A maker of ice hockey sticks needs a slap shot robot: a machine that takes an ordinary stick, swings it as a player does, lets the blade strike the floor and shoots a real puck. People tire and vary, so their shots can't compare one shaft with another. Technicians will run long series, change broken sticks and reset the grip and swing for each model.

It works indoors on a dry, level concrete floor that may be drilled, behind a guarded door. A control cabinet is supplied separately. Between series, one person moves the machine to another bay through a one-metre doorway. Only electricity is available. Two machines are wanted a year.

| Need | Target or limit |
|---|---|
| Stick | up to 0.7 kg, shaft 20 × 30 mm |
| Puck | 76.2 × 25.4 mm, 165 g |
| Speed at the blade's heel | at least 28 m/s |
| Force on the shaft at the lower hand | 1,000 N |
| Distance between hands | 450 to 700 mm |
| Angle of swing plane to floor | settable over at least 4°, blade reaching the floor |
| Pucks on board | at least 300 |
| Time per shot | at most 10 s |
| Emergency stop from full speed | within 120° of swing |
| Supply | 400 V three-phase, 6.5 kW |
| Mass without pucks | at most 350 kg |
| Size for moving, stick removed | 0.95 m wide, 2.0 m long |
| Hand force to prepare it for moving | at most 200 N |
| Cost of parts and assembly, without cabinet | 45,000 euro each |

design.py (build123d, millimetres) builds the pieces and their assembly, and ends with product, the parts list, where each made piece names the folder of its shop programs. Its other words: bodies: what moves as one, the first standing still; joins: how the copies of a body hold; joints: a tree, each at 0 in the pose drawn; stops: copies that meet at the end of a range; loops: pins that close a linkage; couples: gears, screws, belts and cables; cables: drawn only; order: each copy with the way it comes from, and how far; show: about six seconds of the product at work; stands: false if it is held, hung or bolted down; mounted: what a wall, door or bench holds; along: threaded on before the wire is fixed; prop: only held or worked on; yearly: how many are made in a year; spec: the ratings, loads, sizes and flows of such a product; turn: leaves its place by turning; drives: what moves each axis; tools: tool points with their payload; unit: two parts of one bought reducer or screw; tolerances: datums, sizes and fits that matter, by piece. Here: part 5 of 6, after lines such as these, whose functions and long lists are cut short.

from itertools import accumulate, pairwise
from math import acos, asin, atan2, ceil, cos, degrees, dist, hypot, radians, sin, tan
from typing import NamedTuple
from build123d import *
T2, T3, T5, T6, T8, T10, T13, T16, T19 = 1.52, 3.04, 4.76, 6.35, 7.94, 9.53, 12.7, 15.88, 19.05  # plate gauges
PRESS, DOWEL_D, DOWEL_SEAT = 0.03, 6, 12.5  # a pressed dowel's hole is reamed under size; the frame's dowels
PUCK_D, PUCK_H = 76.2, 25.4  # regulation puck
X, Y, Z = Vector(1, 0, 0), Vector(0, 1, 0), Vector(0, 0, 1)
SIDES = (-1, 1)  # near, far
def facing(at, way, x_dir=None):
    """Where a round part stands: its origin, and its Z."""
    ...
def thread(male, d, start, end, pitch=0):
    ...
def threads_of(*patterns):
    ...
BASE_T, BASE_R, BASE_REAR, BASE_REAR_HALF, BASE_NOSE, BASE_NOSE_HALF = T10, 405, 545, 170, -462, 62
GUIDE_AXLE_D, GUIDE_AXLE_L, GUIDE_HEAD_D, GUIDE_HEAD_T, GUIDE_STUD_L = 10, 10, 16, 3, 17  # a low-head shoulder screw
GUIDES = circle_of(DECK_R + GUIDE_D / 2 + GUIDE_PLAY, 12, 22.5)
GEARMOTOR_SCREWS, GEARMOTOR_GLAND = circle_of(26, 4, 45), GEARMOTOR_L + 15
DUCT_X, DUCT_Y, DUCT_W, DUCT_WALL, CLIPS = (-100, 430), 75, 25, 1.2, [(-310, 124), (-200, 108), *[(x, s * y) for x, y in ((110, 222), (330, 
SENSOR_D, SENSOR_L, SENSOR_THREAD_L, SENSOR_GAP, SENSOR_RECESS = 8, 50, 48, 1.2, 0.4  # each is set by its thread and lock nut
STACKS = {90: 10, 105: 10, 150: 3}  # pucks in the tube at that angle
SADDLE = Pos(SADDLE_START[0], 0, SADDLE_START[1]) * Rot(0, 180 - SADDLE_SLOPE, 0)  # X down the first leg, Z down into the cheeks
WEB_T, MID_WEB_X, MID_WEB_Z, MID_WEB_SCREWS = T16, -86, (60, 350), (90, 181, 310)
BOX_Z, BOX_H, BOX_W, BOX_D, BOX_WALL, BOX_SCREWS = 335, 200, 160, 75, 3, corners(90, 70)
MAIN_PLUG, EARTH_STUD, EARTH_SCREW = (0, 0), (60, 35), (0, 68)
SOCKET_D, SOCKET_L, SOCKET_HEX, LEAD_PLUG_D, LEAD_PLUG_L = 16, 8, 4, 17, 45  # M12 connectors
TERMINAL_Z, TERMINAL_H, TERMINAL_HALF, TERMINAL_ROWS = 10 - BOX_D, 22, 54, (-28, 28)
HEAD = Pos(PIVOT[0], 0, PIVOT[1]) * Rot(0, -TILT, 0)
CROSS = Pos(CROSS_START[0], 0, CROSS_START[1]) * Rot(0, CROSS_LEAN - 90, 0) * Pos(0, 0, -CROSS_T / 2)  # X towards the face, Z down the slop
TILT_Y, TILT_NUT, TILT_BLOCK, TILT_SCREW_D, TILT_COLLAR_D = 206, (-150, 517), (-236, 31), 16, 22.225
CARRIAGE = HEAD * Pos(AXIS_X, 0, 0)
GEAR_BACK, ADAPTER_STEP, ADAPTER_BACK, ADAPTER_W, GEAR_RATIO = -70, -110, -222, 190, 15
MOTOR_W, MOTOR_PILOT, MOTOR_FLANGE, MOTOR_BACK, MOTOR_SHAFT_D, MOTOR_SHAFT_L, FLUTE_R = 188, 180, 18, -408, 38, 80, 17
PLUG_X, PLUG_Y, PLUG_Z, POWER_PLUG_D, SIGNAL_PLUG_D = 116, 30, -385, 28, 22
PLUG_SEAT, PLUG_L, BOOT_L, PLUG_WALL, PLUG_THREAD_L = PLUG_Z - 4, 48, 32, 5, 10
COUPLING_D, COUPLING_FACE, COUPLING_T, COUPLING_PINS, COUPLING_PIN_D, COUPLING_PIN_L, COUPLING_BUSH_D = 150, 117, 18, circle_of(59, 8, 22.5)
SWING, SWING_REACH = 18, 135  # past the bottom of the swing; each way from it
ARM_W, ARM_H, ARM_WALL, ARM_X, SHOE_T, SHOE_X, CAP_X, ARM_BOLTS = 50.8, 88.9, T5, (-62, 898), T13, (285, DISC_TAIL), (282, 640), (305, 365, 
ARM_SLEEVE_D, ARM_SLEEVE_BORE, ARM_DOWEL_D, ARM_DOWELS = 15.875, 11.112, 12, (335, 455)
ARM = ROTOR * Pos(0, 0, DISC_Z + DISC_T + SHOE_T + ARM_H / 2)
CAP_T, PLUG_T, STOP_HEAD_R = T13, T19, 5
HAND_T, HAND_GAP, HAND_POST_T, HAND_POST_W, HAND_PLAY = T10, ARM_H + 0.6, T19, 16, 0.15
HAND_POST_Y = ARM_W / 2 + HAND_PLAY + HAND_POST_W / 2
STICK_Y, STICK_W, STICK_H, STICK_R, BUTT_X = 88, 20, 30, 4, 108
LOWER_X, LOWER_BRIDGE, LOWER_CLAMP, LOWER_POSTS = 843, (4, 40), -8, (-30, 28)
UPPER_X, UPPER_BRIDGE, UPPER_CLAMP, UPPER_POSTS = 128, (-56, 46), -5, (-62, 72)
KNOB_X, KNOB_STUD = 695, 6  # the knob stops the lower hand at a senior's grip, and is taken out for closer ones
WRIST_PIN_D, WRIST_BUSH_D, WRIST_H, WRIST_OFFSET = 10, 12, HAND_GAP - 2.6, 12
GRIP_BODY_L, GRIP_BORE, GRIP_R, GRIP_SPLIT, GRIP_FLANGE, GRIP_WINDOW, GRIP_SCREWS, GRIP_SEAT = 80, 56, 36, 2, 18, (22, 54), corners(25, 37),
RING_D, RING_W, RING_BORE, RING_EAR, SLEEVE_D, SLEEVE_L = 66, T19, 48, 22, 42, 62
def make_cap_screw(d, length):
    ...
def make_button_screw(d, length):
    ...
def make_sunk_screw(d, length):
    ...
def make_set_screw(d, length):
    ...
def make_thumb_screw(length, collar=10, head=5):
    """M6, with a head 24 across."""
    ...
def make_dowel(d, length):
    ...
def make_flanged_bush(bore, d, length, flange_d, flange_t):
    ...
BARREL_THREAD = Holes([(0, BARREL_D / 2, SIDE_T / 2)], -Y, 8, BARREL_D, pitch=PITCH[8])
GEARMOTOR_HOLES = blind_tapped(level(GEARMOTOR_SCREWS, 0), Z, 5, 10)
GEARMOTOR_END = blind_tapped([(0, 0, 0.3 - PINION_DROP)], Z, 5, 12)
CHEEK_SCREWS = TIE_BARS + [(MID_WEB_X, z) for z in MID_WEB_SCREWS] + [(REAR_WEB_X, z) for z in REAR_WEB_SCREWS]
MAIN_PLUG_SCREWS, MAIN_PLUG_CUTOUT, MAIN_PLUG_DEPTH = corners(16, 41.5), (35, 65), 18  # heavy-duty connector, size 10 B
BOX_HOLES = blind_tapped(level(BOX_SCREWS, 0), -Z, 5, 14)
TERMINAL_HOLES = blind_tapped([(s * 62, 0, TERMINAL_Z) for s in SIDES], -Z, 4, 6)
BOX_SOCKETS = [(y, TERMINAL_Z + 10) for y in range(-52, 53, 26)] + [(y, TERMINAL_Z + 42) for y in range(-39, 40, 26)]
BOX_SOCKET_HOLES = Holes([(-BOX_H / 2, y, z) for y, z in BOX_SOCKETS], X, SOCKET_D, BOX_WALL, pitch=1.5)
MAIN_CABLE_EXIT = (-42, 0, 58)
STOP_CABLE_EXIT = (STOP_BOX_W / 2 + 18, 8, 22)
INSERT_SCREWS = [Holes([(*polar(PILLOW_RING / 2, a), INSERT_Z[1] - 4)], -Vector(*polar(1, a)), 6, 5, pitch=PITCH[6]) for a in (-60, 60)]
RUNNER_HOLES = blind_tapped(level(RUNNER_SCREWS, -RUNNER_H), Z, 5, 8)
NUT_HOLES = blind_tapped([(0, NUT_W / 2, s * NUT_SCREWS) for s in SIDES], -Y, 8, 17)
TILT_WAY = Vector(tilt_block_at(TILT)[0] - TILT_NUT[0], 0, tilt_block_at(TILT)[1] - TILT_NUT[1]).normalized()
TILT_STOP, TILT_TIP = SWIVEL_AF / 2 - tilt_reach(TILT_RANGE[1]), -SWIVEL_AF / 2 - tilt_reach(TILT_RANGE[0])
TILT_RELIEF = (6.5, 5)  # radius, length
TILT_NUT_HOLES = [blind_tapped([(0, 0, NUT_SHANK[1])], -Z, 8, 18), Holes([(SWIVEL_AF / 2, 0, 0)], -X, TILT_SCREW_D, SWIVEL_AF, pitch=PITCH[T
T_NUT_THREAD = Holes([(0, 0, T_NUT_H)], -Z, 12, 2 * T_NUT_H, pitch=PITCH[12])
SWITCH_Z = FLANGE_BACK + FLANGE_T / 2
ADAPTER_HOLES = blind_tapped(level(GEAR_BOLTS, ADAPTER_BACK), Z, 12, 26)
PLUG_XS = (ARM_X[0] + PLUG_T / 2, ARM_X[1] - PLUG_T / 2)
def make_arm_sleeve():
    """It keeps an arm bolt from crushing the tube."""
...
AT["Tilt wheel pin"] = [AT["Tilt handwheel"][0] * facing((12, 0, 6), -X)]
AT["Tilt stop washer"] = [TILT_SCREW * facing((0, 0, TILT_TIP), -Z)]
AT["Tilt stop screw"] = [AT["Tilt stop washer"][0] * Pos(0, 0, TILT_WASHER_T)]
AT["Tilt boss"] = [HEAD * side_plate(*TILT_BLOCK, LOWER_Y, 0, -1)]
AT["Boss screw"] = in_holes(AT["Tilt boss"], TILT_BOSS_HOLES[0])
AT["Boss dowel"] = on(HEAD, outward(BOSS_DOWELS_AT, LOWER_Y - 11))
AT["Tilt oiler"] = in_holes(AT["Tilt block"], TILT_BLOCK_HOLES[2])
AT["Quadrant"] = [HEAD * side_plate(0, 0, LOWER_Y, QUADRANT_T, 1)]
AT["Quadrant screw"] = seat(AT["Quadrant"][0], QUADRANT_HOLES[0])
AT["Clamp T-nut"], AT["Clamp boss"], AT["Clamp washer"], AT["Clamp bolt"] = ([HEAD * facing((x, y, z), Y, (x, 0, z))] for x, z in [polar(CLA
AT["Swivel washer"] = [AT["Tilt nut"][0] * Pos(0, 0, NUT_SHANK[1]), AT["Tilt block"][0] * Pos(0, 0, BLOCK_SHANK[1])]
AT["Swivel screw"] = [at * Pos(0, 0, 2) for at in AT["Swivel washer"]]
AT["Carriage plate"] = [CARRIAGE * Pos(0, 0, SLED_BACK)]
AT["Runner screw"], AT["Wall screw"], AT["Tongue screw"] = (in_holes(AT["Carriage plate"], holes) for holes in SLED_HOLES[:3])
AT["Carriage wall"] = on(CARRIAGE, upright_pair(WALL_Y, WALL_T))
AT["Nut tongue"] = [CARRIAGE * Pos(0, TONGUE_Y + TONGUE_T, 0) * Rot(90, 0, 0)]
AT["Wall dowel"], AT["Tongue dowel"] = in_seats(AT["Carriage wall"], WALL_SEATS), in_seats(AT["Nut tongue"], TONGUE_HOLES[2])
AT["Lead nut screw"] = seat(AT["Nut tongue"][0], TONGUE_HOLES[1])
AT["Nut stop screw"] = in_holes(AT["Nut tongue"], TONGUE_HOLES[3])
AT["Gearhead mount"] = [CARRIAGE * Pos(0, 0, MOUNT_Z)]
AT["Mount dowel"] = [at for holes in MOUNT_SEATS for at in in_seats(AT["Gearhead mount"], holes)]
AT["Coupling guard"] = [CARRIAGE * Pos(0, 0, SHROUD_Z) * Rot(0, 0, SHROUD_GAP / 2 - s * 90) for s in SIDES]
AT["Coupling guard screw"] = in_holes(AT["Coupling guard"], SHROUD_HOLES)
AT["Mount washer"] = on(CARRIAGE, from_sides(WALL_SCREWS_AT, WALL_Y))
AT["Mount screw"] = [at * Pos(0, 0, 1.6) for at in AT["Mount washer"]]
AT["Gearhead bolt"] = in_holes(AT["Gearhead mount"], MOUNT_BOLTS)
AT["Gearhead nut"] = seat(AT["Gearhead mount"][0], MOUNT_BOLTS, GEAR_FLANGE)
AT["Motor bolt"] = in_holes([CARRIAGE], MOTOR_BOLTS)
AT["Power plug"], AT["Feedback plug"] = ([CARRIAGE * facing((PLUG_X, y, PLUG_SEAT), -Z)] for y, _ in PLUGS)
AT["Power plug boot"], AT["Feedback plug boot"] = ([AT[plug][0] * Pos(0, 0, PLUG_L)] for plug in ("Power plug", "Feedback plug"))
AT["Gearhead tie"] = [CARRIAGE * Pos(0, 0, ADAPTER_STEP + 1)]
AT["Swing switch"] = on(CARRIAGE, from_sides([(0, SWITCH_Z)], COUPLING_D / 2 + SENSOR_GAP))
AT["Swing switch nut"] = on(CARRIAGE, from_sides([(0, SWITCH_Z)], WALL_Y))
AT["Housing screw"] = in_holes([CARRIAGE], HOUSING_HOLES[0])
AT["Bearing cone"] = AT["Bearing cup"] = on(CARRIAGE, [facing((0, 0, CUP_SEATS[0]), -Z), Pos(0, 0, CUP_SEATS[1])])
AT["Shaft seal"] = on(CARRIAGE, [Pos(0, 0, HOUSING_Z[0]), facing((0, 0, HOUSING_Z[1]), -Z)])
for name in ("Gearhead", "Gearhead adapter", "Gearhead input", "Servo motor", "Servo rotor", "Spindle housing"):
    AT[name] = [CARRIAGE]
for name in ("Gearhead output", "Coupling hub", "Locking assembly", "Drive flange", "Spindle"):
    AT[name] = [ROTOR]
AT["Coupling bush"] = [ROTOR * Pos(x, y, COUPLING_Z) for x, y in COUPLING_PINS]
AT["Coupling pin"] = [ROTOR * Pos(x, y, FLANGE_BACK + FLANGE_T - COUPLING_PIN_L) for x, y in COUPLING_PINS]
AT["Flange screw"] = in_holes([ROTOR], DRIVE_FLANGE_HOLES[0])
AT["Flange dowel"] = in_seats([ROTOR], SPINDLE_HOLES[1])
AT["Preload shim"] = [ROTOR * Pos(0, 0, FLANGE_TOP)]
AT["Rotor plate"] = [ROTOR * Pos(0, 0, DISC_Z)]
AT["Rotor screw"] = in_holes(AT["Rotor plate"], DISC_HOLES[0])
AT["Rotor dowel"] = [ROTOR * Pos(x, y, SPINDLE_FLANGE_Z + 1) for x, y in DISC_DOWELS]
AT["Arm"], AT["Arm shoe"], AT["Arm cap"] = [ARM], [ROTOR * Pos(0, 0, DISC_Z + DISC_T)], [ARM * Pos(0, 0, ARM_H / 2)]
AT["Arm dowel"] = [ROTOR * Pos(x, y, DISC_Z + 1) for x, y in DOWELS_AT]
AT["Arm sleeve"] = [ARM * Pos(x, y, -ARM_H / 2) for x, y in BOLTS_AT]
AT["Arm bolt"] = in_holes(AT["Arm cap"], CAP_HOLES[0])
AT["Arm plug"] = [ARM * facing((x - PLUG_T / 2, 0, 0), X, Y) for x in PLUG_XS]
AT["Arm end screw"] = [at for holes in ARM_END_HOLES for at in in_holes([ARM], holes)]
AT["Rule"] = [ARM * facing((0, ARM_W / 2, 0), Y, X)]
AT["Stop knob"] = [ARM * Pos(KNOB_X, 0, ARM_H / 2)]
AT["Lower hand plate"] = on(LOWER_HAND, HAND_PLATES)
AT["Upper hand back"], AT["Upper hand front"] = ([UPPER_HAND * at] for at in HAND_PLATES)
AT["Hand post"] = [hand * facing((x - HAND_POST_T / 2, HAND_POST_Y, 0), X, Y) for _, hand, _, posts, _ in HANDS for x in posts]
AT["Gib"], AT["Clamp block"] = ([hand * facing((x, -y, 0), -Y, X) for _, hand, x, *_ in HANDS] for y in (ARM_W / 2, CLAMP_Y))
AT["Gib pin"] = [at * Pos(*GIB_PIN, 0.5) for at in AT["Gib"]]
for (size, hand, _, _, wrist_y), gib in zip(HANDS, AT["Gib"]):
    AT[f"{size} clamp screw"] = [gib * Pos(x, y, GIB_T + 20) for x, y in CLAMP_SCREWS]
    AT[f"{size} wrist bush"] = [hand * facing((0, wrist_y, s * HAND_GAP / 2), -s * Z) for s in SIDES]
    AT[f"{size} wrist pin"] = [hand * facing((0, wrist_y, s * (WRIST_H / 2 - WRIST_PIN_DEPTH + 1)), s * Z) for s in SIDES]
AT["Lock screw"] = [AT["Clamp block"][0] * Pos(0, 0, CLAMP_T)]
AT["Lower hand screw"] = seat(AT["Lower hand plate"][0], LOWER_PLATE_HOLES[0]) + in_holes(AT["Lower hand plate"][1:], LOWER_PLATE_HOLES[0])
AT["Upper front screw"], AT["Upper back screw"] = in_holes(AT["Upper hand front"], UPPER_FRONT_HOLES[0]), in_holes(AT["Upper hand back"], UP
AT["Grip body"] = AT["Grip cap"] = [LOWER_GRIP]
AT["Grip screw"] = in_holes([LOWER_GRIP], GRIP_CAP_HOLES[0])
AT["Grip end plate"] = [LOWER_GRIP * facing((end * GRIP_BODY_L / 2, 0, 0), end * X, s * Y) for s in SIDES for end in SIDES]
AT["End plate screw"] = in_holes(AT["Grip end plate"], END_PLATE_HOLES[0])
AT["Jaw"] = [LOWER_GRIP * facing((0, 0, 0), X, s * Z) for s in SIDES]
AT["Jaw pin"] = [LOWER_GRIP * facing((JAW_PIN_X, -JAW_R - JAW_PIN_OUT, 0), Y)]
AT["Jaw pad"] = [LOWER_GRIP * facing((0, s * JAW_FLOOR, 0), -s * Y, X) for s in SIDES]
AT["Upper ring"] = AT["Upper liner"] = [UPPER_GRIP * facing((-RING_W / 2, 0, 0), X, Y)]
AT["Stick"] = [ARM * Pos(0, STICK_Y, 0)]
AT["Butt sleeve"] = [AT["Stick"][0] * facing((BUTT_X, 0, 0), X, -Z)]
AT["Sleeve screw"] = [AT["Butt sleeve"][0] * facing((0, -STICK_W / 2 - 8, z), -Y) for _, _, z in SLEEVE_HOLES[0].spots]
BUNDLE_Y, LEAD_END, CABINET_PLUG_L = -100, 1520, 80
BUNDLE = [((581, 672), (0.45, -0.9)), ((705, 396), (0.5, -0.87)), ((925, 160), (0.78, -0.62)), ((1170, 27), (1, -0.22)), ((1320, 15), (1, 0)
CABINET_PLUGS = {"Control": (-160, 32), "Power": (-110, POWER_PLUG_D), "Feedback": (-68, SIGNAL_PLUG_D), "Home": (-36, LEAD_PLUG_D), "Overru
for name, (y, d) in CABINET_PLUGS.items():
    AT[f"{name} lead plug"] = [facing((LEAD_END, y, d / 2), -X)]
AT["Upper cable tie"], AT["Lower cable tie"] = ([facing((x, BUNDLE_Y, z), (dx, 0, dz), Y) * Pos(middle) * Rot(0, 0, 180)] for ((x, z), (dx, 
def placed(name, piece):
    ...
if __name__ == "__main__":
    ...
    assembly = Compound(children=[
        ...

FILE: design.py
        *placed("Arm dowel", make_dowel(ARM_DOWEL_D, 40)),  # Arm dowel
        *placed("Arm sleeve", make_arm_sleeve()),  # Arm sleeve
        *placed("Arm bolt", make_sunk_screw(10, 130)),  # Arm bolt
        *placed("Arm plug", make_arm_plug()),  # Arm plug
        *placed("Arm end screw", make_cap_screw(6, 16)),  # Arm end screw
        *placed("Rule", make_rule()),  # Rule
        *placed("Stop knob", make_thumb_screw(KNOB_STUD, 3, 10)),  # Stop knob
        *placed("Lower hand plate", make_lower_hand_plate()),  # Lower hand plate
        *placed("Upper hand back", make_upper_hand_back()),  # Upper hand back
        *placed("Upper hand front", make_upper_hand_front()),  # Upper hand front
        *placed("Hand post", make_hand_post()),  # Hand post
        *placed("Clamp block", make_clamp_block()),  # Clamp block
        *placed("Gib", make_gib()),  # Gib
        *placed("Gib pin", make_dowel(5, 16)),  # Gib pin
        *placed("Lower clamp screw", make_set_screw(5, 20)),  # Lower clamp screw
        *placed("Lock screw", make_cap_screw(8, 25)),  # Lock screw
        *placed("Lower wrist bush", make_flanged_bush(WRIST_PIN_D + 0.05, WRIST_BUSH_D, 9, 18, 1)),  # Lower wrist bush
        *placed("Lower wrist pin", make_dowel(10, 20)),  # Lower wrist pin
        *placed("Upper clamp screw", make_set_screw(5, 20)),  # Upper clamp screw
        *placed("Upper wrist bush", make_flanged_bush(WRIST_PIN_D + 0.05, WRIST_BUSH_D, 9, 18, 1)),  # Upper wrist bush
        *placed("Upper wrist pin", make_dowel(10, 20)),  # Upper wrist pin
        *placed("Lower hand screw", make_button_screw(5, 20)),  # Lower hand screw
        *placed("Upper front screw", make_button_screw(5, 20)),  # Upper front screw
        *placed("Upper back screw", make_sunk_screw(5, 20)),  # Upper back screw
        *placed("Grip body", make_grip_body()),  # Grip body
        *placed("Grip cap", make_grip_cap()),  # Grip cap
        *placed("Grip screw", make_cap_screw(5, 25)),  # Grip screw
        *placed("Grip end plate", make_grip_end_plate()),  # Grip end plate
        *placed("End plate screw", make_button_screw(4, 8)),  # End plate screw
        *placed("Jaw", make_jaw()),  # Jaw
        *placed("Jaw pin", make_dowel(6, 14)),  # Jaw pin
        *placed("Jaw pad", make_jaw_pad()),  # Jaw pad
        *placed("Upper ring", make_upper_ring()),  # Upper ring
        *placed("Upper liner", make_upper_liner()),  # Upper liner
        *placed("Stick", make_stick()),  # Stick
        *placed("Butt sleeve", make_butt_sleeve()),  # Butt sleeve
        *placed("Sleeve screw", make_set_screw(5, 8)),  # Sleeve screw
    ])


# ================================================================ product
# Screws in metal are set with threadlocker; those in the collars have a nylon patch, as the liquid would craze the tubes.
STEEL, S355, C45, CRMO, ALU, ACETAL = "mild steel S235", "structural steel S355", "steel C45", "alloy steel 42CrMo4", "aluminium 6061-T6", "acetal (POM)"
RED, WHITE, BLACK, GREY, BRIGHT, BLACKENED, ZINC = "#b02a1a paint", "white paint", "black paint", "#3c3e40 paint", "aluminium", "blackened steel", "zinc steel"
SERVO = "brushless servo motor 188 mm, 400 V 6.3 kW, 3000 rpm, 20 N m rated, 64 N m peak, with resolver, PTC thermal protector and 24 V holding brake"
GEARHEAD = "two-stage planetary gearbox, size 180, 15:1, with smooth output shaft, clamp hub and motor adapter"
GEARMOTOR = "planetary DC gear motor 62 mm, 24 V 100 W, 11 rpm, 45 N m, with encoder, cable gland and keyed shaft"
FEED_MOTOR = "planetary DC gear motor 62 mm, 24 V 100 W, 134 rpm, 5 N m, with encoder, cable gland and keyed shaft"
PROXIMITY = "inductive proximity switch M8, flush, 2 mm range on all metals, 24 V PNP"
LEAD_SCREW = "lead screw Tr16x2 with block nut and machined end"
LINEAR_GUIDE = "linear guide size 20, rail 460 with two runner blocks"
PILLOW, TAPERED, CASTOR = "pillow block ball bearing UCP205", "tapered roller bearing 32918", "swivel plate castor 80, 150 kg, with direction lock"
NEEDLE_BEARING, HEAVY_WASHER = "needle thrust bearing AXK 1226 with an AS and an LS washer", "heavy washer DIN 6340, 13x35x5"
POWER_PLUG, FEEDBACK_PLUG = "keyed power plug M23, 630 V 30 A continuous, 45 A peak, with brake pins", "keyed signal plug M17, 12 pins"
LEAD_PLUG, MAIN_CONNECTOR = "keyed cable plug M12, 24 V 12 A", "keyed heavy-duty connector 10 B with hood, 42 pins 24 V 10 A, and earth"
STOP_STATION = "emergency stop station, mushroom button 40, 2 NC, 24 V, with cable gland"
SENSOR_THREAD = [thread(True, SENSOR_D, (0, 0, 0), (0, 0, SENSOR_THREAD_L), 1)]
LEAD_SOCKET_THREADS = [thread(True, SOCKET_D, (0, 0, 0), (0, 0, -SOCKET_L), 1.5), thread(True, LEAD_PLUG_D - PLUG_WALL, (0, 0, SOCKET_HEX), (0, 0, SOCKET_HEX + PLUG_THREAD_L), 1)]
MOTOR_RATED, MOTOR_PEAK, MOTOR_RPM, GEAR_EFFICIENCY = 20, 64, 3000, 0.93
PLANNED_THREADS = {"Tilt screw": [thread(True, TILT_SCREW_D, (0, 0, TILT_TIP), (0, 0, TILT_STOP - TILT_RELIEF[1]))], "Tilt nut": threads_of(TILT_NUT_HOLES[1])}


def made(name, material, finish):
    return {"folder": name.lower().replace(" ", "_"), "material": material, "finish": finish, **({"threads": PLANNED_THREADS[name]} if name in PLANNED_THREADS else {})}


def bought(name, material, finish, grams, threads=()):
    return {"bought": name, "material": material, "finish": finish, "grams": grams, **({"threads": threads} if threads else {})}


def plated(screw):
    return {"bought": screw, "finish": ZINC}


def hard_dowel(d, length, standard="8734"):
    """ISO 8735 has a thread in its end to draw it out by."""
    return bought(f"hardened dowel pin ISO {standard}, {d}x{length}", "bearing steel 100Cr6", "steel", round(0.006 * d * d * length, 1))


def cable_tie(length):
    return {**bought(f"cable tie {length} x 4.8", "PA6", "black plastic", length / 130), "flexible": True}


def plug_thread(d):
    return [thread(False, d - PLUG_WALL, (0, 0, 0), (0, 0, PLUG_THREAD_L + 2), 1)]

def every(*names):
    """All copies of these pieces; a name that has its number stands for itself."""
    return [copy for name in names for copy in ([f"{name}-{k + 1}" for k in range(len(AT[name]))] if name in AT else [name])]


def some(name, first, count):
    return every(name)[first * count:(first + 1) * count]


def place_of(copy):
    name, _, number = copy.rpartition("-")
    return AT[name][int(number) - 1]


def point(place, x=0, y=0, z=0):
    return list((place * Pos(x, y, z)).position)


def way(place, along=Z):
    return list((place * Pos(along)).position - place.position)


def pairs(a, b, kind):
    """Joins copy by copy, or several copies of a to each of b."""
    a, b = every(a), every(b)
    return [[copy, b[k * len(b) // len(a)], kind] for k, copy in enumerate(a)]


def put(names, source=None, travel=60):
    """Steps that bring these copies in from one side, or each along its own Z (source -1: against it)."""
    steps = {}
    for copy in every(*names.split(", ")) if isinstance(names, str) else names:
        side = source if isinstance(source, (list, Vector)) else Vector(way(place_of(copy))) * (source or 1)
        steps.setdefault(tuple(round(v, 5) + 0 for v in side), []).append(copy)
    return [{"put": copies, "from": list(side), "travel": travel} for side, copies in steps.items()]


def singly(names, travel=60):
    return [step for copy in every(*names) for step in put([copy], travel=travel)]


def first(*copies):
    return [{"put": list(copies)}]


def group(name, steps, source=None, travel=200, path=None):
    move = {"path": [list(p) for p in path]} if path else {"from": list(source), "travel": travel}
    return [{"group": name, "steps": steps}, {"put": ["@" + name], **move}]


def hinge(name, base, place, along=Z, **more):
    return {"name": name, "type": "hinge", "on": base, "moves": more.pop("moves", name), "at": point(place), "axis": way(place, along), **more}


def slide(name, base, place, along, span, **more):
    return {**hinge(name, base, place, along, **more), "type": "slide", "range": list(span)}


UP_FACE, OUT_OF_FACE, OFF_SADDLE = Vector(way(HEAD, X)), Vector(way(HEAD)), Vector(way(SADDLE, -Z))
DOWN_ARM, TO_SHOT = Vector(way(ARM, X)), Vector(way(ARM, Y))
LEG_NAMES = [f"{side} {end} leg" for side in ("near", "far") for end in ("front", "rear")]
LOWER_RANGE = (CAP_X[1] - LOWER_X - LOWER_BRIDGE[0], PLUG_XS[1] - STOP_HEAD_R - LOWER_X - LOWER_BRIDGE[1])
UPPER_RANGE = (PLUG_XS[0] + STOP_HEAD_R - UPPER_X - UPPER_BRIDGE[0], CAP_X[0] - UPPER_X - UPPER_BRIDGE[1])
GRIP_CORNER = (GRIP_BODY_L / 2, GRIP_R - WRIST_OFFSET)
WRIST_REACH = degrees(asin((LOWER_WRIST_Y - HAND_POST_Y - HAND_POST_W / 2) / hypot(*GRIP_CORNER)) - atan2(*GRIP_CORNER[::-1]))
WRIST_RANGE = (-WRIST_REACH, degrees((STICK_Y - SLEEVE_D / 2 - ARM_W / 2 - T2) / (LOWER_X - BUTT_X)))
CLEAR_OF_FLOOR, LOCK_OUT, LOCK_OFF = {"swing": 45}, 8 * 360, 21 * 360  # the lock screw's tip is out of the arm; it is off its thread
KNOB_OFF = 18 * 360  # it is off its thread, and the hand passes under it
SHOT_TILT, SHOT_HEIGHT, SHOT_L, PUCK_LEVER = -3, 2.6, 1500, 2500  # so set, the blade touches the floor
BACKSWING, PUCK_DROP = 15 - SWING_REACH - SWING, degrees(BASE_T / (PUCK_LEVER + PUCK_D / 2))
HAND_CLAMPS = {size: [*some("Hand post", k, 2), f"Clamp block-{k + 1}", f"Gib-{k + 1}", f"Gib pin-{k + 1}"] for k, size in enumerate(("Lower", "Upper"))}
GUIDE_ROLLERS = [f"guide roller {k + 1}" for k in range(len(GUIDES))]
CAM_BODIES = ("front cams", "lever") * 2
SOLES = [f"{end} sole-{side}" for side in (1, 2) for end in ("Front", "Rear")]
CASTOR_TOPS = [f"{top}-{side}" for side in (1, 2) for top in ("Locked castor", "Castor plate")]
FORKS = {k: f"Castor fork-{k // 2 + 1}" for k in (1, 3)}  # of the legs whose castor swivels
WHEEL_CARRIERS = [f"{leg} fork" if k in FORKS else leg for k, leg in enumerate(LEG_NAMES)]
STACK_BODIES = {f"stack {k + 1}": every("Puck")[low:high] for k, (low, high) in enumerate(pairwise(accumulate(STACKS.values(), initial=2)))}


def leg_steps(k):
    """The leg is welded and coated before its castor goes on."""
    steps = [*first(SOLES[k]), *put([f"Leg plate-{k + 1}"], Z), *put(some("Gusset", k, 2), Z, 300),
             *put([CASTOR_TOPS[k], *([FORKS[k]] if k in FORKS else []), f"Castor wheel-{k + 1}"], -Z), *singly(some("Castor screw", k, 4), 20)]
    return group(LEG_NAMES[k], steps, Y * SIDES[k // 2], 40)


def hand_steps(size, back, front, wrist, back_screws, front_screws):
    *posts, clamp, gib, pin = HAND_CLAMPS[size]
    return [*first(back), *put([f"{size} wrist bush-1"]), *put(posts, OUT_OF_FACE, 100), *group(f"{size} clamp", [*first(clamp), *put([pin], -1), *put([gib], -1)], OUT_OF_FACE, 100), *put(back_screws), *wrist,
            *group(f"{size} front", [*first(front), *put([f"{size} wrist bush-2"])], OUT_OF_FACE, 40), *put(front_screws)]


def gearmotor_steps(k, motor):
    return [*put(f"{motor}, {motor} shaft", Z), *put(some("Gearmotor screw", k, 4)), *put([f"Pinion guard-{k + 1}"]), *put(some("Pinion guard screw", k, 2)),
            *put([f"Pinion-{k + 1}"], -Z), *put([f"Pinion washer-{k + 1}"]), *put([f"Pinion screw-{k + 1}"])]


def cam_steps(k):
    return group(f"cam {k + 1}", [*first(f"Cam-{k + 1}"), *put([f"Cam roller-{k + 1}"], -1)], Y * SIDES[k // 2], 40)


FEED_STEPS = [
    *first("Base plate-1"), *put("Channel rail, Tail rail", Z), *put("Channel washer"), *put("Channel screw"), *put("Pusher stop", X), *put("Pusher stop screw"),
    *put("Anchor switch block"), *put("Anchor switch screw"), *put("Puck sensor, Pusher switch, Anchor switch", travel=20), *put("Channel sensor nut, Anchor switch nut", travel=45), *put("Post, Motor post, Cable duct, Cable clip", Z),
    *group("pusher", [*first("Pusher-1"), *put("Pusher target")], Z, 60), *put("Keeper"), *put("Keeper screw"),
    *group("feed drive", [*first("Feed plate-1"), *gearmotor_steps(1, "Feed motor")], Z, 100), *put("Feed plate screw"),
    *group("carousel", [*first("Deck-1"), *put("Deck liner"), *put("Liner screw"), *put("Carousel ring", Z),
                        *[step for copy, (x, y) in zip(every("Ring guide"), GUIDES) for step in put([copy], Vector(x, y).normalized(), 30)],
                        *put("Ring guide screw"), *put("Ring guide nut")], Z, 260), *put("Deck screw"),
    *group("carousel drive", [*first("Drive plate-1"), *gearmotor_steps(0, "Gearmotor"), *put("Index switch"), *put("Index switch nut")], Z, 260), *put("Drive plate screw", travel=90),
    *put("Collar"), *put("Collar insert", travel=20), *put("Tube"), *put("Collar screw", travel=20),
    *[step for copy in every("Puck") for step in put([copy], Z, 460)],
]
PEDESTAL_STEPS = [
    *first("Cheek-1"), *put("Nut boss"), *put(some("Foot block", 0, 3), Y), *put("Tie bar, Mid web, Rear web", Y), *put(some("Cheek screw", 0, len(CHEEK_SCREWS))),
    *group("far cheek", [*first("Cheek-2"), *put(some("Foot block", 1, 3), -Y), *put("Clamp boss", -1), *put("Leg switch"), *put("Leg switch nut"), *put("Stop box, Stop button"), *put("Stop box screw")], Y, 60),
    *put(some("Cheek screw", 1, len(CHEEK_SCREWS))), *put("Shaft bush"), *put(["Earth lug-2"], travel=20), *put("Earth screw", travel=20),
    *group("junction box", [*first("Junction box-1"), *put("Terminal strip", travel=90), *put("Terminal screw", travel=90), *put("Lead socket")], -X, 90), *put("Box screw"),
    *group("panel", [*first("Connector panel-1"), *put("Main socket, Main plug, Earth stud"), *put("Socket screw"), *put(["Earth lug-1"]), *put("Socket nut, Earth nut")], X, 80), *put("Panel screw"), *put("Lead plug", travel=30),
    *put("Lift shaft", -Y, 360), *[step for k in range(4) for step in leg_steps(k)], *put("Leg guide"), *put("Leg guide screw"), *put("Leg stop screw"),
    *[step for k in range(4) for step in cam_steps(k)], *put("Lever stop spacer"), *put("Lever stop"),
    *group("linkage", [*first("Lift lever-1"), *put("Lever grip", Vector(way(AT["Lever grip"][0], X)), 120), *put(["Link spacer-2"]), *put("Lift link"), *put(["Link pin-2"]),
                       *put(["Link spacer-1"], -1), *put("Crank", Y), *put(["Link pin-1"])], -Y, 40),
    *put("Shaft washer", travel=20), *put("Shaft screw"), *put("Foot washer", travel=10),
]
FOOT_LANES = (-200, 55, 502)  # where a screw passes between the tie bars
FOOT_STEPS = [{"put": [copy], "path": [list(60 * Z), list((FOOT_LANES[k // 2 % 3] - point(place_of(copy))[0]) * X + 20 * Z), list(750 * Z)]} for k, copy in enumerate(every("Foot screw"))]
CARRIAGE_STEPS = [
    *first("Carriage plate-1"), *put("Spindle housing", OUT_OF_FACE, 70), *put("Housing screw"),
    *put(["Bearing cup-2", "Bearing cone-2"]), *put(["Shaft seal-2"], -1), *put("Spindle", OUT_OF_FACE, 120), *put(["Bearing cup-1", "Bearing cone-1"]), *put("Preload shim", -1), *put(["Shaft seal-1"], -1),
    *group("drive flange", [*first("Drive flange-1"), *put("Coupling pin", -1)], -OUT_OF_FACE, 60), *put("Flange dowel"), *put("Flange screw"),
    *put(["Coupling guard-1"], -UP_FACE, 100), *put(some("Coupling guard screw", 0, 2)),
    *group("mount", [*first("Gearhead mount-1"), *put("Gearhead bolt"), *put(["Carriage wall-1"], -Y), *put(["Carriage wall-2"], Y), *put("Mount dowel"), *put("Mount washer"), *put("Mount screw")], -OUT_OF_FACE, 140),
    *put("Nut tongue", -OUT_OF_FACE), *put("Wall dowel, Tongue dowel"), *put("Wall screw"), *put("Tongue screw"), *put("Swing switch"), *put("Swing switch nut"),
]
UNDER_RUNNERS = every("Guide rail screw")[1::4]
HEAD_STEPS = [
    *first("Cross plate-1"), *put("Lower side", Vector(way(HEAD * CROSS))), *put("Cross tie screw"), *put("Head tie bar", -OUT_OF_FACE), *put("Head tie screw"),
    *[step for k, s in enumerate(SIDES) for step in group(f"upper side {k + 1}", [*first(f"Upper side-{k + 1}"), *put([f"Pivot pin-{k + 1}"]), *put([f"Pivot washer-{k + 1}"]), *put([f"Pivot screw-{k + 1}"])], s * Y, 60)], *put("Upper side screw"),
    *put("Barrel nut", travel=20), *put("Face plate"), *put("Face dowel"), *put("Face screw"), *put("Face middle screw"),
    *[step for k in range(2) for step in put([f"Guide rail-{k + 1}", *some("Runner", k, 2)], -OUT_OF_FACE, 250)],
    *put([copy for copy in every("Guide rail screw") if copy not in UNDER_RUNNERS]), {**put(UNDER_RUNNERS)[0], "aside": {runner: list(60 * UP_FACE) for runner in every("Runner")}}, *put("Upper guard, Lower guard"), *put("Guard screw"),
    *group("carriage", CARRIAGE_STEPS, path=[-45 * OUT_OF_FACE, 480 * UP_FACE]), *singly(["Runner screw"], 30), *put("Travel stop", -OUT_OF_FACE, 100), *put("Travel stop screw"),
    *put("Lead screw, Lead nut", -UP_FACE, 540), *put("Lead nut screw", travel=35), *put("Nut stop screw", travel=20), *put("Thrust washer, Thrust needles", -1, 200),
    *group("thrust seat", [*first("Thrust seat-1"), *put(["Thrust bush-1"])], -UP_FACE, 200), *put("Seat dowel"), *put("Seat screw"),
    *group("steady", [*first("Screw bracket-1"), *put("Thrust block"), *put("Thrust screw"), *put(["Thrust bush-2"])], -UP_FACE, 70), *put("Bracket screw"), *put("Height lock", travel=20),
    *put("Height handwheel"), *put("Height wheel pin", -1, 30), *put("Belly plate", -OUT_OF_FACE), *put("Belly screw"),
    *put("Boss dowel"), *put("Tilt boss"), *put("Quadrant", Y), *put("Boss screw, Quadrant screw"),
    *[step for k, s in enumerate(SIDES) for step in put([f"Pillow block-{k + 1}", f"Pillow insert-{k + 1}"], s * Y)], *put("Insert screw", travel=10),
]
TILT_STEPS = [
    *first("Tilt screw-1"), *group("tilt block", [*first("Tilt block-1"), *put("Tilt bush"), *put("Tilt oiler")], TILT_WAY, 70), *put("Tilt handwheel"), *put("Tilt wheel pin", -1, 30),
    *put("Tilt nut", -TILT_WAY, 90), *put("Tilt stop washer"), *put("Tilt stop screw"),
]
SERVO_STEPS = [  # the gearhead goes in along its bolts, with the coupling in view; the motor follows by itself
    *group("gearhead", [*first("Gearhead-1", "Gearhead adapter-1", "Gearhead input-1", "Gearhead output-1"), *put("Coupling hub", travel=100), *put("Locking assembly", travel=100), *put("Coupling bush")], -OUT_OF_FACE, 170),
    *singly(["Gearhead nut"], 25), *put(["Coupling guard-2"], UP_FACE, 160), *put(some("Coupling guard screw", 1, 2)),
    *put("Servo motor, Servo rotor", -OUT_OF_FACE, 100), *put("Motor bolt"), *put("Power plug, Power plug boot"), *put("Feedback plug, Feedback plug boot"),
    {"put": every("Gearhead tie", "Upper cable tie", "Lower cable tie"), "in_place": "tied"}, *put(every(*[f"{name} lead plug" for name in CABINET_PLUGS]), Z),
]
LOWER_WRIST_STEPS = group("lower wrist", [*first("Grip body-1"), *put("Lower wrist pin"), *put(some("Grip end plate", 0, 2)), *put(some("End plate screw", 0, 4))], OUT_OF_FACE, 110)
UPPER_WRIST_STEPS = group("upper wrist", [*first("Upper ring-1"), *put("Upper liner"), *put("Upper wrist pin")], OUT_OF_FACE, 110)
ARM_STEPS = [
    *first("Arm-1"), *put("Rule"),
    *group("lower hand", hand_steps("Lower", "Lower hand plate-1", "Lower hand plate-2", LOWER_WRIST_STEPS, some("Lower hand screw", 0, 5), some("Lower hand screw", 1, 5)), DOWN_ARM, 150),
    *group("upper hand", hand_steps("Upper", "Upper hand back-1", "Upper hand front-1", UPPER_WRIST_STEPS, "Upper back screw", "Upper front screw"), -DOWN_ARM, 300),
    *put("Lock screw, Stop knob"), *put("Lower clamp screw, Upper clamp screw"), *put(["Arm plug-1"], -DOWN_ARM), *put(["Arm plug-2"], DOWN_ARM), *put("Arm end screw"),
]
STICK_STEPS = [
    *group("inner jaw", [*first("Jaw-1"), *put("Jaw pin", -1), *put(["Jaw pad-1"])], TO_SHOT, 60),
    *group("stick", [*first("Stick-1"), *put("Butt sleeve", -DOWN_ARM, 80), *put("Sleeve screw")], path=[45 * DOWN_ARM, 150 * TO_SHOT]),
    *group("outer jaw", [*first("Jaw-2"), *put(["Jaw pad-2"])], TO_SHOT, 60),
    *group("grip cap", [*first("Grip cap-1"), *put(some("Grip end plate", 1, 2)), *put(some("End plate screw", 1, 4))], TO_SHOT, 60), *put("Grip screw"),
]

# Supply, all from the cabinet, which has the isolator, the fuses, the drivers and the guard door's interlock.
# Straight from the cabinet, each in one unbroken cable with plugs of its own:
#   400 V three-phase from the servo drive, 13 A rated and 40 A peak, the motor's earth, and the brake's 24 V 1.5 A: screened power cable (4 x 4 + 2 x 1 mm2)
#   resolver and thermal protector to the servo drive, which trips on either: screened feedback cable
#   24 V 0.1 A to the controller's inputs: the home switch and the overrun switch
# By the control lead, through the main socket, the terminal strip and a keyed M12 plug each; the junction box holds nothing above 24 V:
#   24 V, 5 A rated and 10 A peak, from the carousel's driver and from the pusher's: a cable (2 x 1.5 mm2, and the encoder's cores) to each gearmotor
#   24 V 0.1 A to the controller's inputs: index switch, pusher switch, puck sensor; the arm swings only while the pusher is home
#   24 V 0.1 A to the safety relay: the stop button's two contacts, and the leg switch, which allows no torque while the machine is on its castors
#   24 V 0.1 A to the safety relay: the four anchor switches, two to a plug, which allow no torque until every anchor bolt is down
#   earth: a wire to the panel's stud, a wire to the frame, and the strip's foot to the box
# The stop button, the guard door and the overrun switch start a category 1 stop: the servo drive brakes at peak torque into its resistor
# (1350 J, 87 degrees and 0.15 s from full speed); 0.3 s later the safety relay takes the torque off all three drives and drops the holding brake.
def run(body, place, *stations):
    """Points of a cable, each with its direction, in the frame of place."""
    return [[body, point(place, *at), way(place, Vector(along).normalized())] for at, along in stations]


def cable(d, *parts):
    return {"d": d, "finish": "black rubber", "through": [station for part in parts for station in part]}


def base_run(*stations):
    return run("base", Location(), *stations)


def in_bundle(lead, y, over=0):
    """Along the bundle, so far beside and over its middle, to a plug on the floor. The hanging length leaves slack for tilt and height."""
    stations = [run("carriage" if k == 0 else "base", facing((x, BUNDLE_Y, z), (dx, 0, dz), Y), ((y, over, 0), Z))[0] for k, ((x, z), (dx, dz)) in enumerate(BUNDLE)]
    return [*stations, *run("base", AT[f"{lead} lead plug"][0], ((0, 0, LEAD_PLUG_L if CABINET_PLUGS[lead][1] == LEAD_PLUG_D else CABINET_PLUG_L), -Z))]


def from_motor(y):
    return run("carriage", CARRIAGE, ((PLUG_X, y, PLUG_SEAT - PLUG_L - BOOT_L), -Z))


def from_switch(s):
    """Both run down the far side of the gearhead, under its tie."""
    under = [((-60, -130, 20), (-1, 0, -1)), ((-112, -60, -30), Y), ((-108, 80, -50), (0.3, 1, -0.3))] if s < 0 else [((-30, 128, 0), (-0.3, 0, -1))]
    return run("carriage", CARRIAGE, ((0, s * (COUPLING_D / 2 + SENSOR_GAP + SENSOR_L), SWITCH_Z), s * Y), ((0, s * 135.5, SWITCH_Z - 15), -Z), *under,
               ((2 * s - 40, 97.5, ADAPTER_STEP + 3), -Z), ((2 * s - 40, 99, -200), -Z), ((2 * s + 20, 104, MOTOR_BACK), (0.3, 0, -1)), ((2 * s + 70, 10, MOTOR_BACK - 110), (0.1, -0.6, -1)))


def to_plug(k, beside=0):
    """Two leads that share a plug lie side by side."""
    return run("base", Pos(0, beside, 0) * AT["Lead plug"][k], ((0, 0, LEAD_PLUG_L + 25), -Z), ((0, 0, LEAD_PLUG_L), -Z))


def in_duct(k, y, z):
    """Through the duct beside the pusher's track, and up to its plug under the junction box."""
    return [*base_run(*[((x, DUCT_Y + y, BASE_T + z), X) for x in DUCT_X], ((DUCT_X[1] + 30, DUCT_Y + y, BASE_T + z + 40), Z)), *to_plug(k)]


def in_clip(k, y=0):
    return run("base", AT["Cable clip"][k], ((0, y, 4.2), X))


def to_terminals(k):
    y, z = BOX_SOCKETS[k]
    return run("base", BOX, ((SOCKET_L - BOX_H / 2, y, z), X), ((-TERMINAL_HALF, y, z), X) if z < TERMINAL_Z + TERMINAL_H else ((-45, y, TERMINAL_Z + TERMINAL_H), -Z))


def earth_wire(k, terminal):
    return {**cable(4, run("base", AT["Earth lug"][k], ((18, 0, 2.6), X)), run("base", BOX, ((*terminal, TERMINAL_Z + TERMINAL_H), -Z))), "finish": "green plastic"}


def lead_of(name, length):
    return run("base", AT[name][0], ((0, 0, length), Z))

CABLES = [
    cable(16, from_motor(-PLUG_Y), in_bundle("Power", 0)),
    cable(10, from_motor(PLUG_Y), in_bundle("Feedback", 13.2, -3)),
    cable(3, from_switch(-1), in_bundle("Home", 9, 6)),
    cable(3, from_switch(1), in_bundle("Overrun", 12.5, 6)),
    cable(12, run("base", AT["Main plug"][0], (MAIN_CABLE_EXIT, -X)), base_run(((608, -30, 170), (0.2, -0.3, -1)), ((680, -80, 106), (1, -0.4, 0.1)), ((850, -100, 146), (1, 0, 0.25))),
          in_bundle("Control", 3.5, -13.7)[2:3], in_bundle("Control", -8, -11.6)[3:4], in_bundle("Control", -14.2)[4:]),
    cable(4, lead_of("Puck sensor", SENSOR_L), base_run(((-362, 122, 18), X)), in_clip(0), in_clip(1, 2.5), base_run(((-150, 98, 14), (1, -0.4, 0))), in_duct(0, 8, 4)),
    cable(4, lead_of("Pusher switch", SENSOR_L), base_run(((-232, 107, 16), X)), in_clip(1, -2.5), base_run(((-152, 91, 14), (1, -0.4, 0))), in_duct(1, 2, 4)),
    cable(4, lead_of("Index switch", SENSOR_L), base_run(((-270, 60, 150), (1, 0.4, 0.2)), ((-150, 88, 110), (0.6, 0, -1)), ((-128, 84, 50), -Z)), in_duct(2, 8, 18)),
    cable(6.5, lead_of("Gearmotor", GEARMOTOR_GLAND), base_run(((-215, 30, 315), (1, 0.8, -0.2)), ((-145, 76, 170), (0.2, 0, -1)), ((-130, 76, 60), -Z)), in_duct(3, 1, 13)),
    cable(6.5, lead_of("Feed motor", GEARMOTOR_GLAND), base_run(((-160, -35, 290), (0.3, 1, -0.1)), ((-132, 62, 170), (0, 0.3, -1)), ((-128, 68, 60), -Z)), in_duct(4, -7, 13)),
    cable(4, lead_of("Leg switch", SENSOR_L), base_run(((456, 92, 455), -Z), ((470, 100, 200), -Z), ((490, 70, 130), (0.3, -1, 0))), to_plug(5)),
    cable(5, run("base", AT["Stop box"][0], (STOP_CABLE_EXIT, X)),
          base_run(((100, 155, 622), (0, -1, 0)), ((140, 125, 585), (1, 0, -0.5)), ((395, 110, 470), (0.3, 0, -1)), ((450, 108, 200), (0.3, 0, -1)), ((490, 55, 115), (0.3, -1, 0))), to_plug(6)),
    # the anchor switches' leads, front and rear, rise behind the rear bolts
    *[cable(3, run("base", AT["Anchor switch"][k], ((0, 0, SENSOR_L), Z)), in_clip(2 + k), in_clip(4 + k),
            base_run(((450, s * 112, BASE_T + 3), X), ((550, s * 112, BASE_T + 3), X), ((590, s * 108, 50), Z), ((552, s * 88, 84), (-1, -s / 2, 0))), to_plug(8 - k, s * 1.8)) for k, s in enumerate(SIDES)],
    *[cable(3, run("base", AT["Anchor switch"][2 + k], ((0, 0, SENSOR_L), Z)), base_run(((600, s * 90, 46), Z), ((570, s * 72, 78), (-1, -s / 2, 0))), to_plug(8 - k, -s * 1.8)) for k, s in enumerate(SIDES)],
    *[cable(3, to_terminals(k)) for k in range(len(BOX_SOCKETS))],
    # a loop, so that the panel comes off and hangs clear while it is wired
    cable(8, run("base", BOX, ((*MAIN_PLUG, WEB_T + T3 - MAIN_PLUG_DEPTH), -Z), ((35, -35, -26), (1, -0.5, 0)), ((70, 5, -24), Y), ((20, 48, -14), -X), ((-50, 25, -12), (-0.5, -1, 0)),
                 ((-21, -20, TERMINAL_Z + TERMINAL_H), -Z))),
    earth_wire(0, (21, 44)),
    earth_wire(1, (-39, 36)),
]

product = {
    "name": "Hockey stick slap shot test robot",
    "yearly": 2,
    "pieces": {
        "Base plate": made("Base plate", STEEL, GREY),
        "Anchor collar": made("Anchor collar", STEEL, ZINC),
        "Anchor bolt": bought("concrete floor anchor M12, a hex bolt in a drop-in sleeve", STEEL, ZINC, 37),
        "Anchor switch block": made("Anchor switch block", ALU, BRIGHT),
        "Anchor switch screw": plated("ISO7380 M5x25"),
        "Anchor switch": bought("inductive proximity switch M8, flush, 3 mm range on steel, 24 V PNP", "stainless steel 304", "nickel", 15, SENSOR_THREAD),
        "Anchor switch nut": {"bought": "ISO4035 M8x1"},
        "Post": made("Post", ALU, BRIGHT),
        "Motor post": made("Motor post", ALU, BRIGHT),
        "Channel rail": made("Channel rail", ALU, BRIGHT),
        "Tail rail": made("Tail rail", ALU, "grey anodised"),
        "Channel washer": {"bought": "ISO7089 M5"},
        "Channel screw": plated("ISO7380 M5x35"),
        "Puck sensor": bought("optical sensor M8 with background suppression, 20 mm range, 24 V PNP", "stainless steel 304", "nickel", 15, SENSOR_THREAD),
        "Pusher switch": bought(PROXIMITY, "stainless steel 304", "nickel", 15, SENSOR_THREAD),
        "Channel sensor nut": {"bought": "ISO4035 M8x1"},
        "Pusher": made("Pusher", ACETAL, "grey plastic"),
        "Pusher target": {"bought": "ISO4026 M8x16"},
        "Pusher stop": made("Pusher stop", ALU, "black anodised"),
        "Pusher stop screw": {"bought": "ISO7380 M8x25"},
        "Cable duct": bought("self-adhesive slotted cable duct 25x25 with lid, 530 long", "PVC", "grey plastic", 90),
        "Cable clip": bought("self-adhesive cable clip 20x20", "PA6", "black plastic", 1),
        "Keeper": made("Keeper", ALU, BRIGHT),
        "Keeper screw": plated("ISO7380 M5x35"),
        "Feed plate": made("Feed plate", ALU, BRIGHT),
        "Feed plate screw": plated("ISO4762 M6x45"),
        "Feed motor": bought(FEED_MOTOR, STEEL, BLACK, 2700, threads_of(GEARMOTOR_HOLES)),
        "Feed motor shaft": bought(FEED_MOTOR, C45, "steel", 120, threads_of(GEARMOTOR_END)),
        "Deck": made("Deck", ALU, "dark grey anodised"),
        "Deck screw": plated("ISO10642 M6x45"),
        "Deck liner": made("Deck liner", "HDPE", "black plastic"),  # the UHMW grade
        "Liner screw": plated("ISO10642 M3x8"),
        "Carousel ring": made("Carousel ring", ALU, "#2b2d36 anodised"),
        "Ring guide": made("Ring guide", ACETAL, "black plastic"),
        "Ring guide screw": bought("low-head shoulder screw 10x10, M8x17, ground", CRMO, "steel", 17, [thread(True, 8, (0, 0, 0), (0, 0, -GUIDE_STUD_L))]),
        "Ring guide nut": {"bought": "ISO7040 M8"},
        "Collar": made("Collar", "PVC", "#3a3f4a plastic"),
        "Collar insert": {"bought": "INSERT M4x3"},
        "Tube": made("Tube", "PC", "clear"),
        "Collar screw": plated("ISO7380 M4x6"),
        "Drive plate": made("Drive plate", ALU, BRIGHT),
        "Drive plate screw": plated("ISO4762 M6x70"),
        "Gearmotor": bought(GEARMOTOR, STEEL, BLACK, 3100, threads_of(GEARMOTOR_HOLES)),
        "Gearmotor shaft": bought(GEARMOTOR, C45, "steel", 120, threads_of(GEARMOTOR_END)),
        "Gearmotor screw": plated("ISO7380 M5x16"),
        "Pinion guard": made("Pinion guard", "PETG", "black plastic"),
        "Pinion guard screw": plated("ISO7380 M4x8"),
        "Pinion": made("Pinion", C45, BLACKENED),
        "Pinion washer": bought("shaft end washer 5.3x20x2", STEEL, ZINC, 5),
        "Pinion screw": plated("ISO7380 M5x12"),
        "Index switch": bought(PROXIMITY, "stainless steel 304", "nickel", 15, SENSOR_THREAD),
        "Index switch nut": {"bought": "ISO4035 M8x1"},
        "Puck": {**bought("ice hockey puck 76.2 x 25.4", "rubber", "black rubber", 165), "prop": True},
        "Cheek": made("Cheek", STEEL, RED),
        "Nut boss": made("Nut boss", STEEL, RED),
        "Tie bar": made("Tie bar", ALU, RED),
        "Mid web": made("Mid web", ALU, RED),
        "Rear web": made("Rear web", ALU, RED),
        "Cheek screw": plated("ISO7380 M8x30"),
        "Foot block": made("Foot block", STEEL, RED),
        "Foot washer": {"bought": "ISO7089 M8"},
        "Foot screw": plated("ISO4762 M8x35"),
        "Saddle": made("Saddle", STEEL, WHITE),
        "Saddle screw": plated("ISO7380 M6x20"),
        "Saddle dowel": hard_dowel(DOWEL_D, 24, "8735"),
        "Junction box": bought("die-cast junction box 200x160x75, without lid", "aluminium A380", BLACK, 900, threads_of(BOX_HOLES, BOX_SOCKET_HOLES, TERMINAL_HOLES)),
        "Box screw": plated("ISO10642 M5x25"),
        "Connector panel": made("Connector panel", STEEL, "grey paint"),
        "Panel screw": plated("ISO7380 M5x16"),
        "Terminal strip": bought("terminal strip, two rows, 36 ways with earth foot, 24 V 20 A", "PA6-GF30 V0", "grey plastic", 320),
        "Terminal screw": plated("ISO4762 M4x8"),
        "Lead socket": bought("keyed panel socket M12 with leads, 24 V 12 A", "brass C360", "nickel", 22, LEAD_SOCKET_THREADS),
        "Lead plug": bought(LEAD_PLUG, "PA6", "black plastic", 18, plug_thread(LEAD_PLUG_D)),
        "Main socket": bought(MAIN_CONNECTOR, "aluminium A380", "grey paint", 260),
        "Main plug": bought(MAIN_CONNECTOR, "aluminium A380", "grey paint", 300),
        "Socket screw": plated("ISO7380 M4x12"),
        "Socket nut": {"bought": "ISO10511 M4"},
        "Earth stud": plated("ISO7380 M5x12"),
        "Earth lug": bought("earth ring terminal M5, 4 mm2", "copper", "nickel", 2),
        "Earth nut": {"bought": "ISO7040 M5"},
        "Earth screw": plated("ISO4762 M5x8"),
        "Stop box": bought(STOP_STATION, "PC", "yellow plastic", 170),
        "Stop button": bought(STOP_STATION, "PA6", "red plastic", 40),
        "Stop box screw": plated("ISO7380 M5x10"),
        "Leg switch": bought(PROXIMITY, "stainless steel 304", "nickel", 15, SENSOR_THREAD),
        "Leg switch nut": {"bought": "ISO4035 M8x1"},
        "Shaft bush": bought("sintered bronze bush 19.05x22.225x12.7, the stock size 3/4 x 7/8 x 1/2 inch", "sintered bronze", "bronze", 9),
        "Lift shaft": made("Lift shaft", CRMO, BLACKENED),
        "Cam": made("Cam", C45, BLACKENED),
        "Cam roller": made("Cam roller", "phosphor bronze", "bronze"),
        "Crank": made("Crank", S355, BLACKENED),
        "Lift lever": made("Lift lever", S355, GREY),
        "Lever grip": bought("finger grip for 19 x 8 flat bar", "rubber", "black rubber", 50),
        "Shaft washer": bought("shaft end washer 6.4x24x2", STEEL, ZINC, 6),
        "Shaft screw": plated("ISO7380 M6x12"),
        "Lift link": made("Lift link", S355, WHITE),
        "Link pin": made("Link pin", C45, ZINC),
        "Link spacer": bought("nylon spacer 12.3x18x5.5", "PA6", "black plastic", 1),
        "Lever stop spacer": bought("steel spacer 10.5x16x10", STEEL, BLACKENED, 9),
        "Lever stop": {"bought": "ISO4762 M10x20"},
        "Leg plate": made("Leg plate", S355, RED),
        "Front sole": made("Front sole", STEEL, RED),
        "Rear sole": made("Rear sole", STEEL, RED),
        "Gusset": made("Gusset", STEEL, RED),
        "Locked castor": bought(CASTOR, STEEL, "#c9c9a8 paint", 420),
        "Castor plate": bought(CASTOR, STEEL, "#c9c9a8 paint", 160),
        "Castor fork": bought(CASTOR, STEEL, "#c9c9a8 paint", 260),
        "Castor wheel": bought(CASTOR, "PA6", "black plastic", 150),
        "Castor screw": plated("ISO7380 M6x16"),
        "Leg guide": made("Leg guide", ALU, BRIGHT),
        "Leg guide screw": plated("ISO7380 M8x25"),
        "Leg stop screw": {"bought": "ISO4762 M8x12"},
        "Pillow block": bought(PILLOW, "cast iron", "#41607a paint", 620),
        "Pillow insert": bought(PILLOW, "bearing steel 100Cr6", BLACKENED, 180, threads_of(*INSERT_SCREWS)),
        "Insert screw": {"bought": "ISO4026 M6x6"},
        "Pillow washer": {"bought": "ISO7089 M10"},
        "Pillow bolt": plated("ISO4762 M10x40"),
        "Pillow nut": {"bought": "ISO7040 M10"},
        "Pivot pin": made("Pivot pin", CRMO, BLACKENED),
        "Pivot washer": bought(HEAVY_WASHER, C45, BLACKENED, 32),
        "Pivot screw": {"bought": "ISO4762 M12x25"},
        "Face plate": made("Face plate", ALU, RED),
        "Face screw": plated("ISO7380 M8x35"),
        "Face middle screw": plated("ISO7380 M6x25"),
        "Face dowel": hard_dowel(DOWEL_D, 24, "8735"),
        "Barrel nut": bought("barrel nut M8, 14 x 12.7", STEEL, ZINC, 10, threads_of(BARREL_THREAD)),
        "Upper guard": made("Upper guard", ACETAL, "white plastic"),
        "Lower guard": made("Lower guard", ACETAL, "white plastic"),
        "Guard screw": plated("ISO7380 M5x16"),
        "Upper side": made("Upper side", ALU, RED),
        "Lower side": made("Lower side", ALU, RED),
        "Cross plate": made("Cross plate", ALU, RED),
        "Cross tie screw": plated("ISO4762 M6x30"),
        "Upper side screw": plated("ISO7380 M8x30"),
        "Travel stop": made("Travel stop", STEEL, BLACKENED),
        "Travel stop screw": plated("ISO7380 M8x22"),
        "Head tie bar": made("Head tie bar", ALU, RED),
        "Head tie screw": plated("ISO7380 M8x30"),
        "Belly plate": made("Belly plate", STEEL, RED),
        "Belly screw": plated("ISO7380 M5x12"),
        "Guide rail": bought(LINEAR_GUIDE, "bearing steel 100Cr6", "steel", 1020),
        "Guide rail screw": plated("ISO4762 M5x20"),
        "Runner": bought(LINEAR_GUIDE, "bearing steel 100Cr6", "steel", 300, threads_of(RUNNER_HOLES)),
        "Screw bracket": made("Screw bracket", S355, GREY),
        "Bracket screw": plated("ISO7380 M8x20"),
        "Thrust seat": made("Thrust seat", ALU, BLACK),
        "Seat screw": plated("ISO10642 M8x30"),
        "Seat dowel": hard_dowel(10, 24, "8735"),
        "Thrust screw": {"bought": "ISO7380 M5x20"},
        "Thrust block": made("Thrust block", ALU, BLACK),
        "Thrust bush": bought("flanged sintered bronze bush 12x16x12, flange 22x2", "sintered bronze", "bronze", 8),
        "Thrust washer": bought(NEEDLE_BEARING, "bearing steel 100Cr6", "steel", 3),
        "Thrust needles": bought(NEEDLE_BEARING, "bearing steel 100Cr6", "steel", 12),
        "Height lock": bought("knurled thumb screw DIN 464 M6x20 with brass tip", STEEL, ZINC, 28, [thread(True, 6, (0, 0, 0), (0, 0, -20))]),
        "Lead screw": bought(LEAD_SCREW, C45, BLACKENED, 720),
        "Height handwheel": bought("dished handwheel 82 with handle and steel hub, bore 12", "bakelite", "black plastic", 150),
        "Height wheel pin": {"bought": "ISO2338 4x24"},
        "Lead nut": bought(LEAD_SCREW, "brass C360", "brass", 240, threads_of(NUT_HOLES)),
        "Tilt screw": made("Tilt screw", C45, BLACKENED),
        "Tilt block": made("Tilt block", C45, BLACKENED),
        "Tilt nut": made("Tilt nut", "ductile iron", BLACKENED),
        "Tilt bush": bought("flanged sintered bronze bush 12x16x12, flange 22x2", "sintered bronze", "bronze", 8),
        "Tilt handwheel": bought("two-spoke handwheel 130 with handle and steel hub, bore 12", "bakelite", "black plastic", 260),
        "Tilt wheel pin": {"bought": "ISO2338 4x24"},
        "Tilt stop washer": bought("shaft end washer 6.4x24x4", C45, BLACKENED, 13),
        "Tilt stop screw": {"bought": "ISO7380 M6x12"},
        "Tilt boss": made("Tilt boss", ALU, RED),
        "Boss screw": plated("ISO7380 M6x20"),
        "Boss dowel": hard_dowel(DOWEL_D, 20),
        "Tilt oiler": bought("flush grease nipple DIN 3405, M6", STEEL, ZINC, 2, [thread(True, 6, (0, 0, 0), (0, 0, -5.5))]),
        "Swivel washer": bought("shaft end washer 8.4x28x2", STEEL, ZINC, 9),
        "Swivel screw": plated("ISO7380 M8x16"),
        "Quadrant": made("Quadrant", S355, BLACKENED),
        "Quadrant screw": plated("ISO7380 M6x20"),
        "Clamp boss": made("Clamp boss", C45, BLACKENED),
        "Clamp T-nut": bought("T-nut DIN 508 M12x14", C45, BLACKENED, 36, threads_of(T_NUT_THREAD)),
        "Clamp washer": bought(HEAVY_WASHER, C45, BLACKENED, 32),
        "Clamp bolt": plated("ISO4017 M12x60"),
        "Carriage plate": made("Carriage plate", ALU, BLACK),
        "Runner screw": plated("ISO4762 M5x25"),
        "Wall screw": plated("ISO4762 M6x35"),
        "Tongue screw": plated("ISO4762 M8x35"),
        "Wall dowel": hard_dowel(DOWEL_D, 24, "8735"),
        "Tongue dowel": hard_dowel(DOWEL_D, 24, "8735"),
        "Carriage wall": made("Carriage wall", ALU, BLACK),
        "Nut tongue": made("Nut tongue", ALU, BLACK),
        "Lead nut screw": plated("ISO4762 M8x30"),
        "Nut stop screw": plated("ISO4762 M5x12"),
        "Gearhead mount": made("Gearhead mount", STEEL, BLACK),
        "Mount washer": {"bought": "ISO7089 M8"},
        "Mount screw": plated("ISO4762 M8x25"),
        "Mount dowel": hard_dowel(DOWEL_D, 24, "8735"),
        "Coupling guard": made("Coupling guard", "aluminium 5052-H32", "black anodised"),
        "Coupling guard screw": plated("ISO7380 M4x8"),
        "Gearhead bolt": plated("ISO4017 M12x60"),
        "Gearhead nut": {"bought": "ISO7040 M12"},
        "Motor bolt": plated("ISO4762 M12x40"),
        "Power plug": bought(POWER_PLUG, "zinc", "nickel", 140, plug_thread(POWER_PLUG_D)),
        "Feedback plug": bought(FEEDBACK_PLUG, "zinc", "nickel", 70, plug_thread(SIGNAL_PLUG_D)),
        "Power plug boot": bought(POWER_PLUG, "rubber", "black rubber", 20),
        "Feedback plug boot": bought(FEEDBACK_PLUG, "rubber", "black rubber", 10),
        "Gearhead tie": cable_tie(800),
        "Upper cable tie": cable_tie(120),
        "Lower cable tie": cable_tie(160),
        "Control lead plug": bought("keyed plug M27, 42 pins, 24 V", "zinc", "nickel", 170),
        "Power lead plug": bought("keyed, screened drive plug M23, 630 V 30 A continuous, 45 A peak, with brake pins", "zinc", "nickel", 160),
        "Feedback lead plug": bought("keyed, screened drive plug M17, 12 pins", "zinc", "nickel", 80),
        "Home lead plug": bought("keyed cable plug M12, 3 pins, 24 V", "PA6", "black plastic", 18),
        "Overrun lead plug": bought("keyed cable plug M12, 4 pins, 24 V", "PA6", "black plastic", 18),
        "Swing switch": bought(PROXIMITY, "stainless steel 304", "nickel", 15, SENSOR_THREAD),
        "Swing switch nut": {"bought": "ISO4035 M8x1"},
        "Housing screw": plated("ISO4762 M8x30"),
        "Bearing cone": bought(TAPERED, "bearing steel 100Cr6", "steel", 540),
        "Bearing cup": bought(TAPERED, "bearing steel 100Cr6", "steel", 290),
        "Shaft seal": bought("radial shaft seal 100x125x12", "rubber NBR", "black rubber", 70),
        "Gearhead": bought(GEARHEAD, "stainless steel 304", "stainless steel", 20000),
        "Gearhead adapter": bought(GEARHEAD, ALU, BLACK, 9500, threads_of(ADAPTER_HOLES)),
        "Gearhead input": bought(GEARHEAD, CRMO, "steel", 2000),
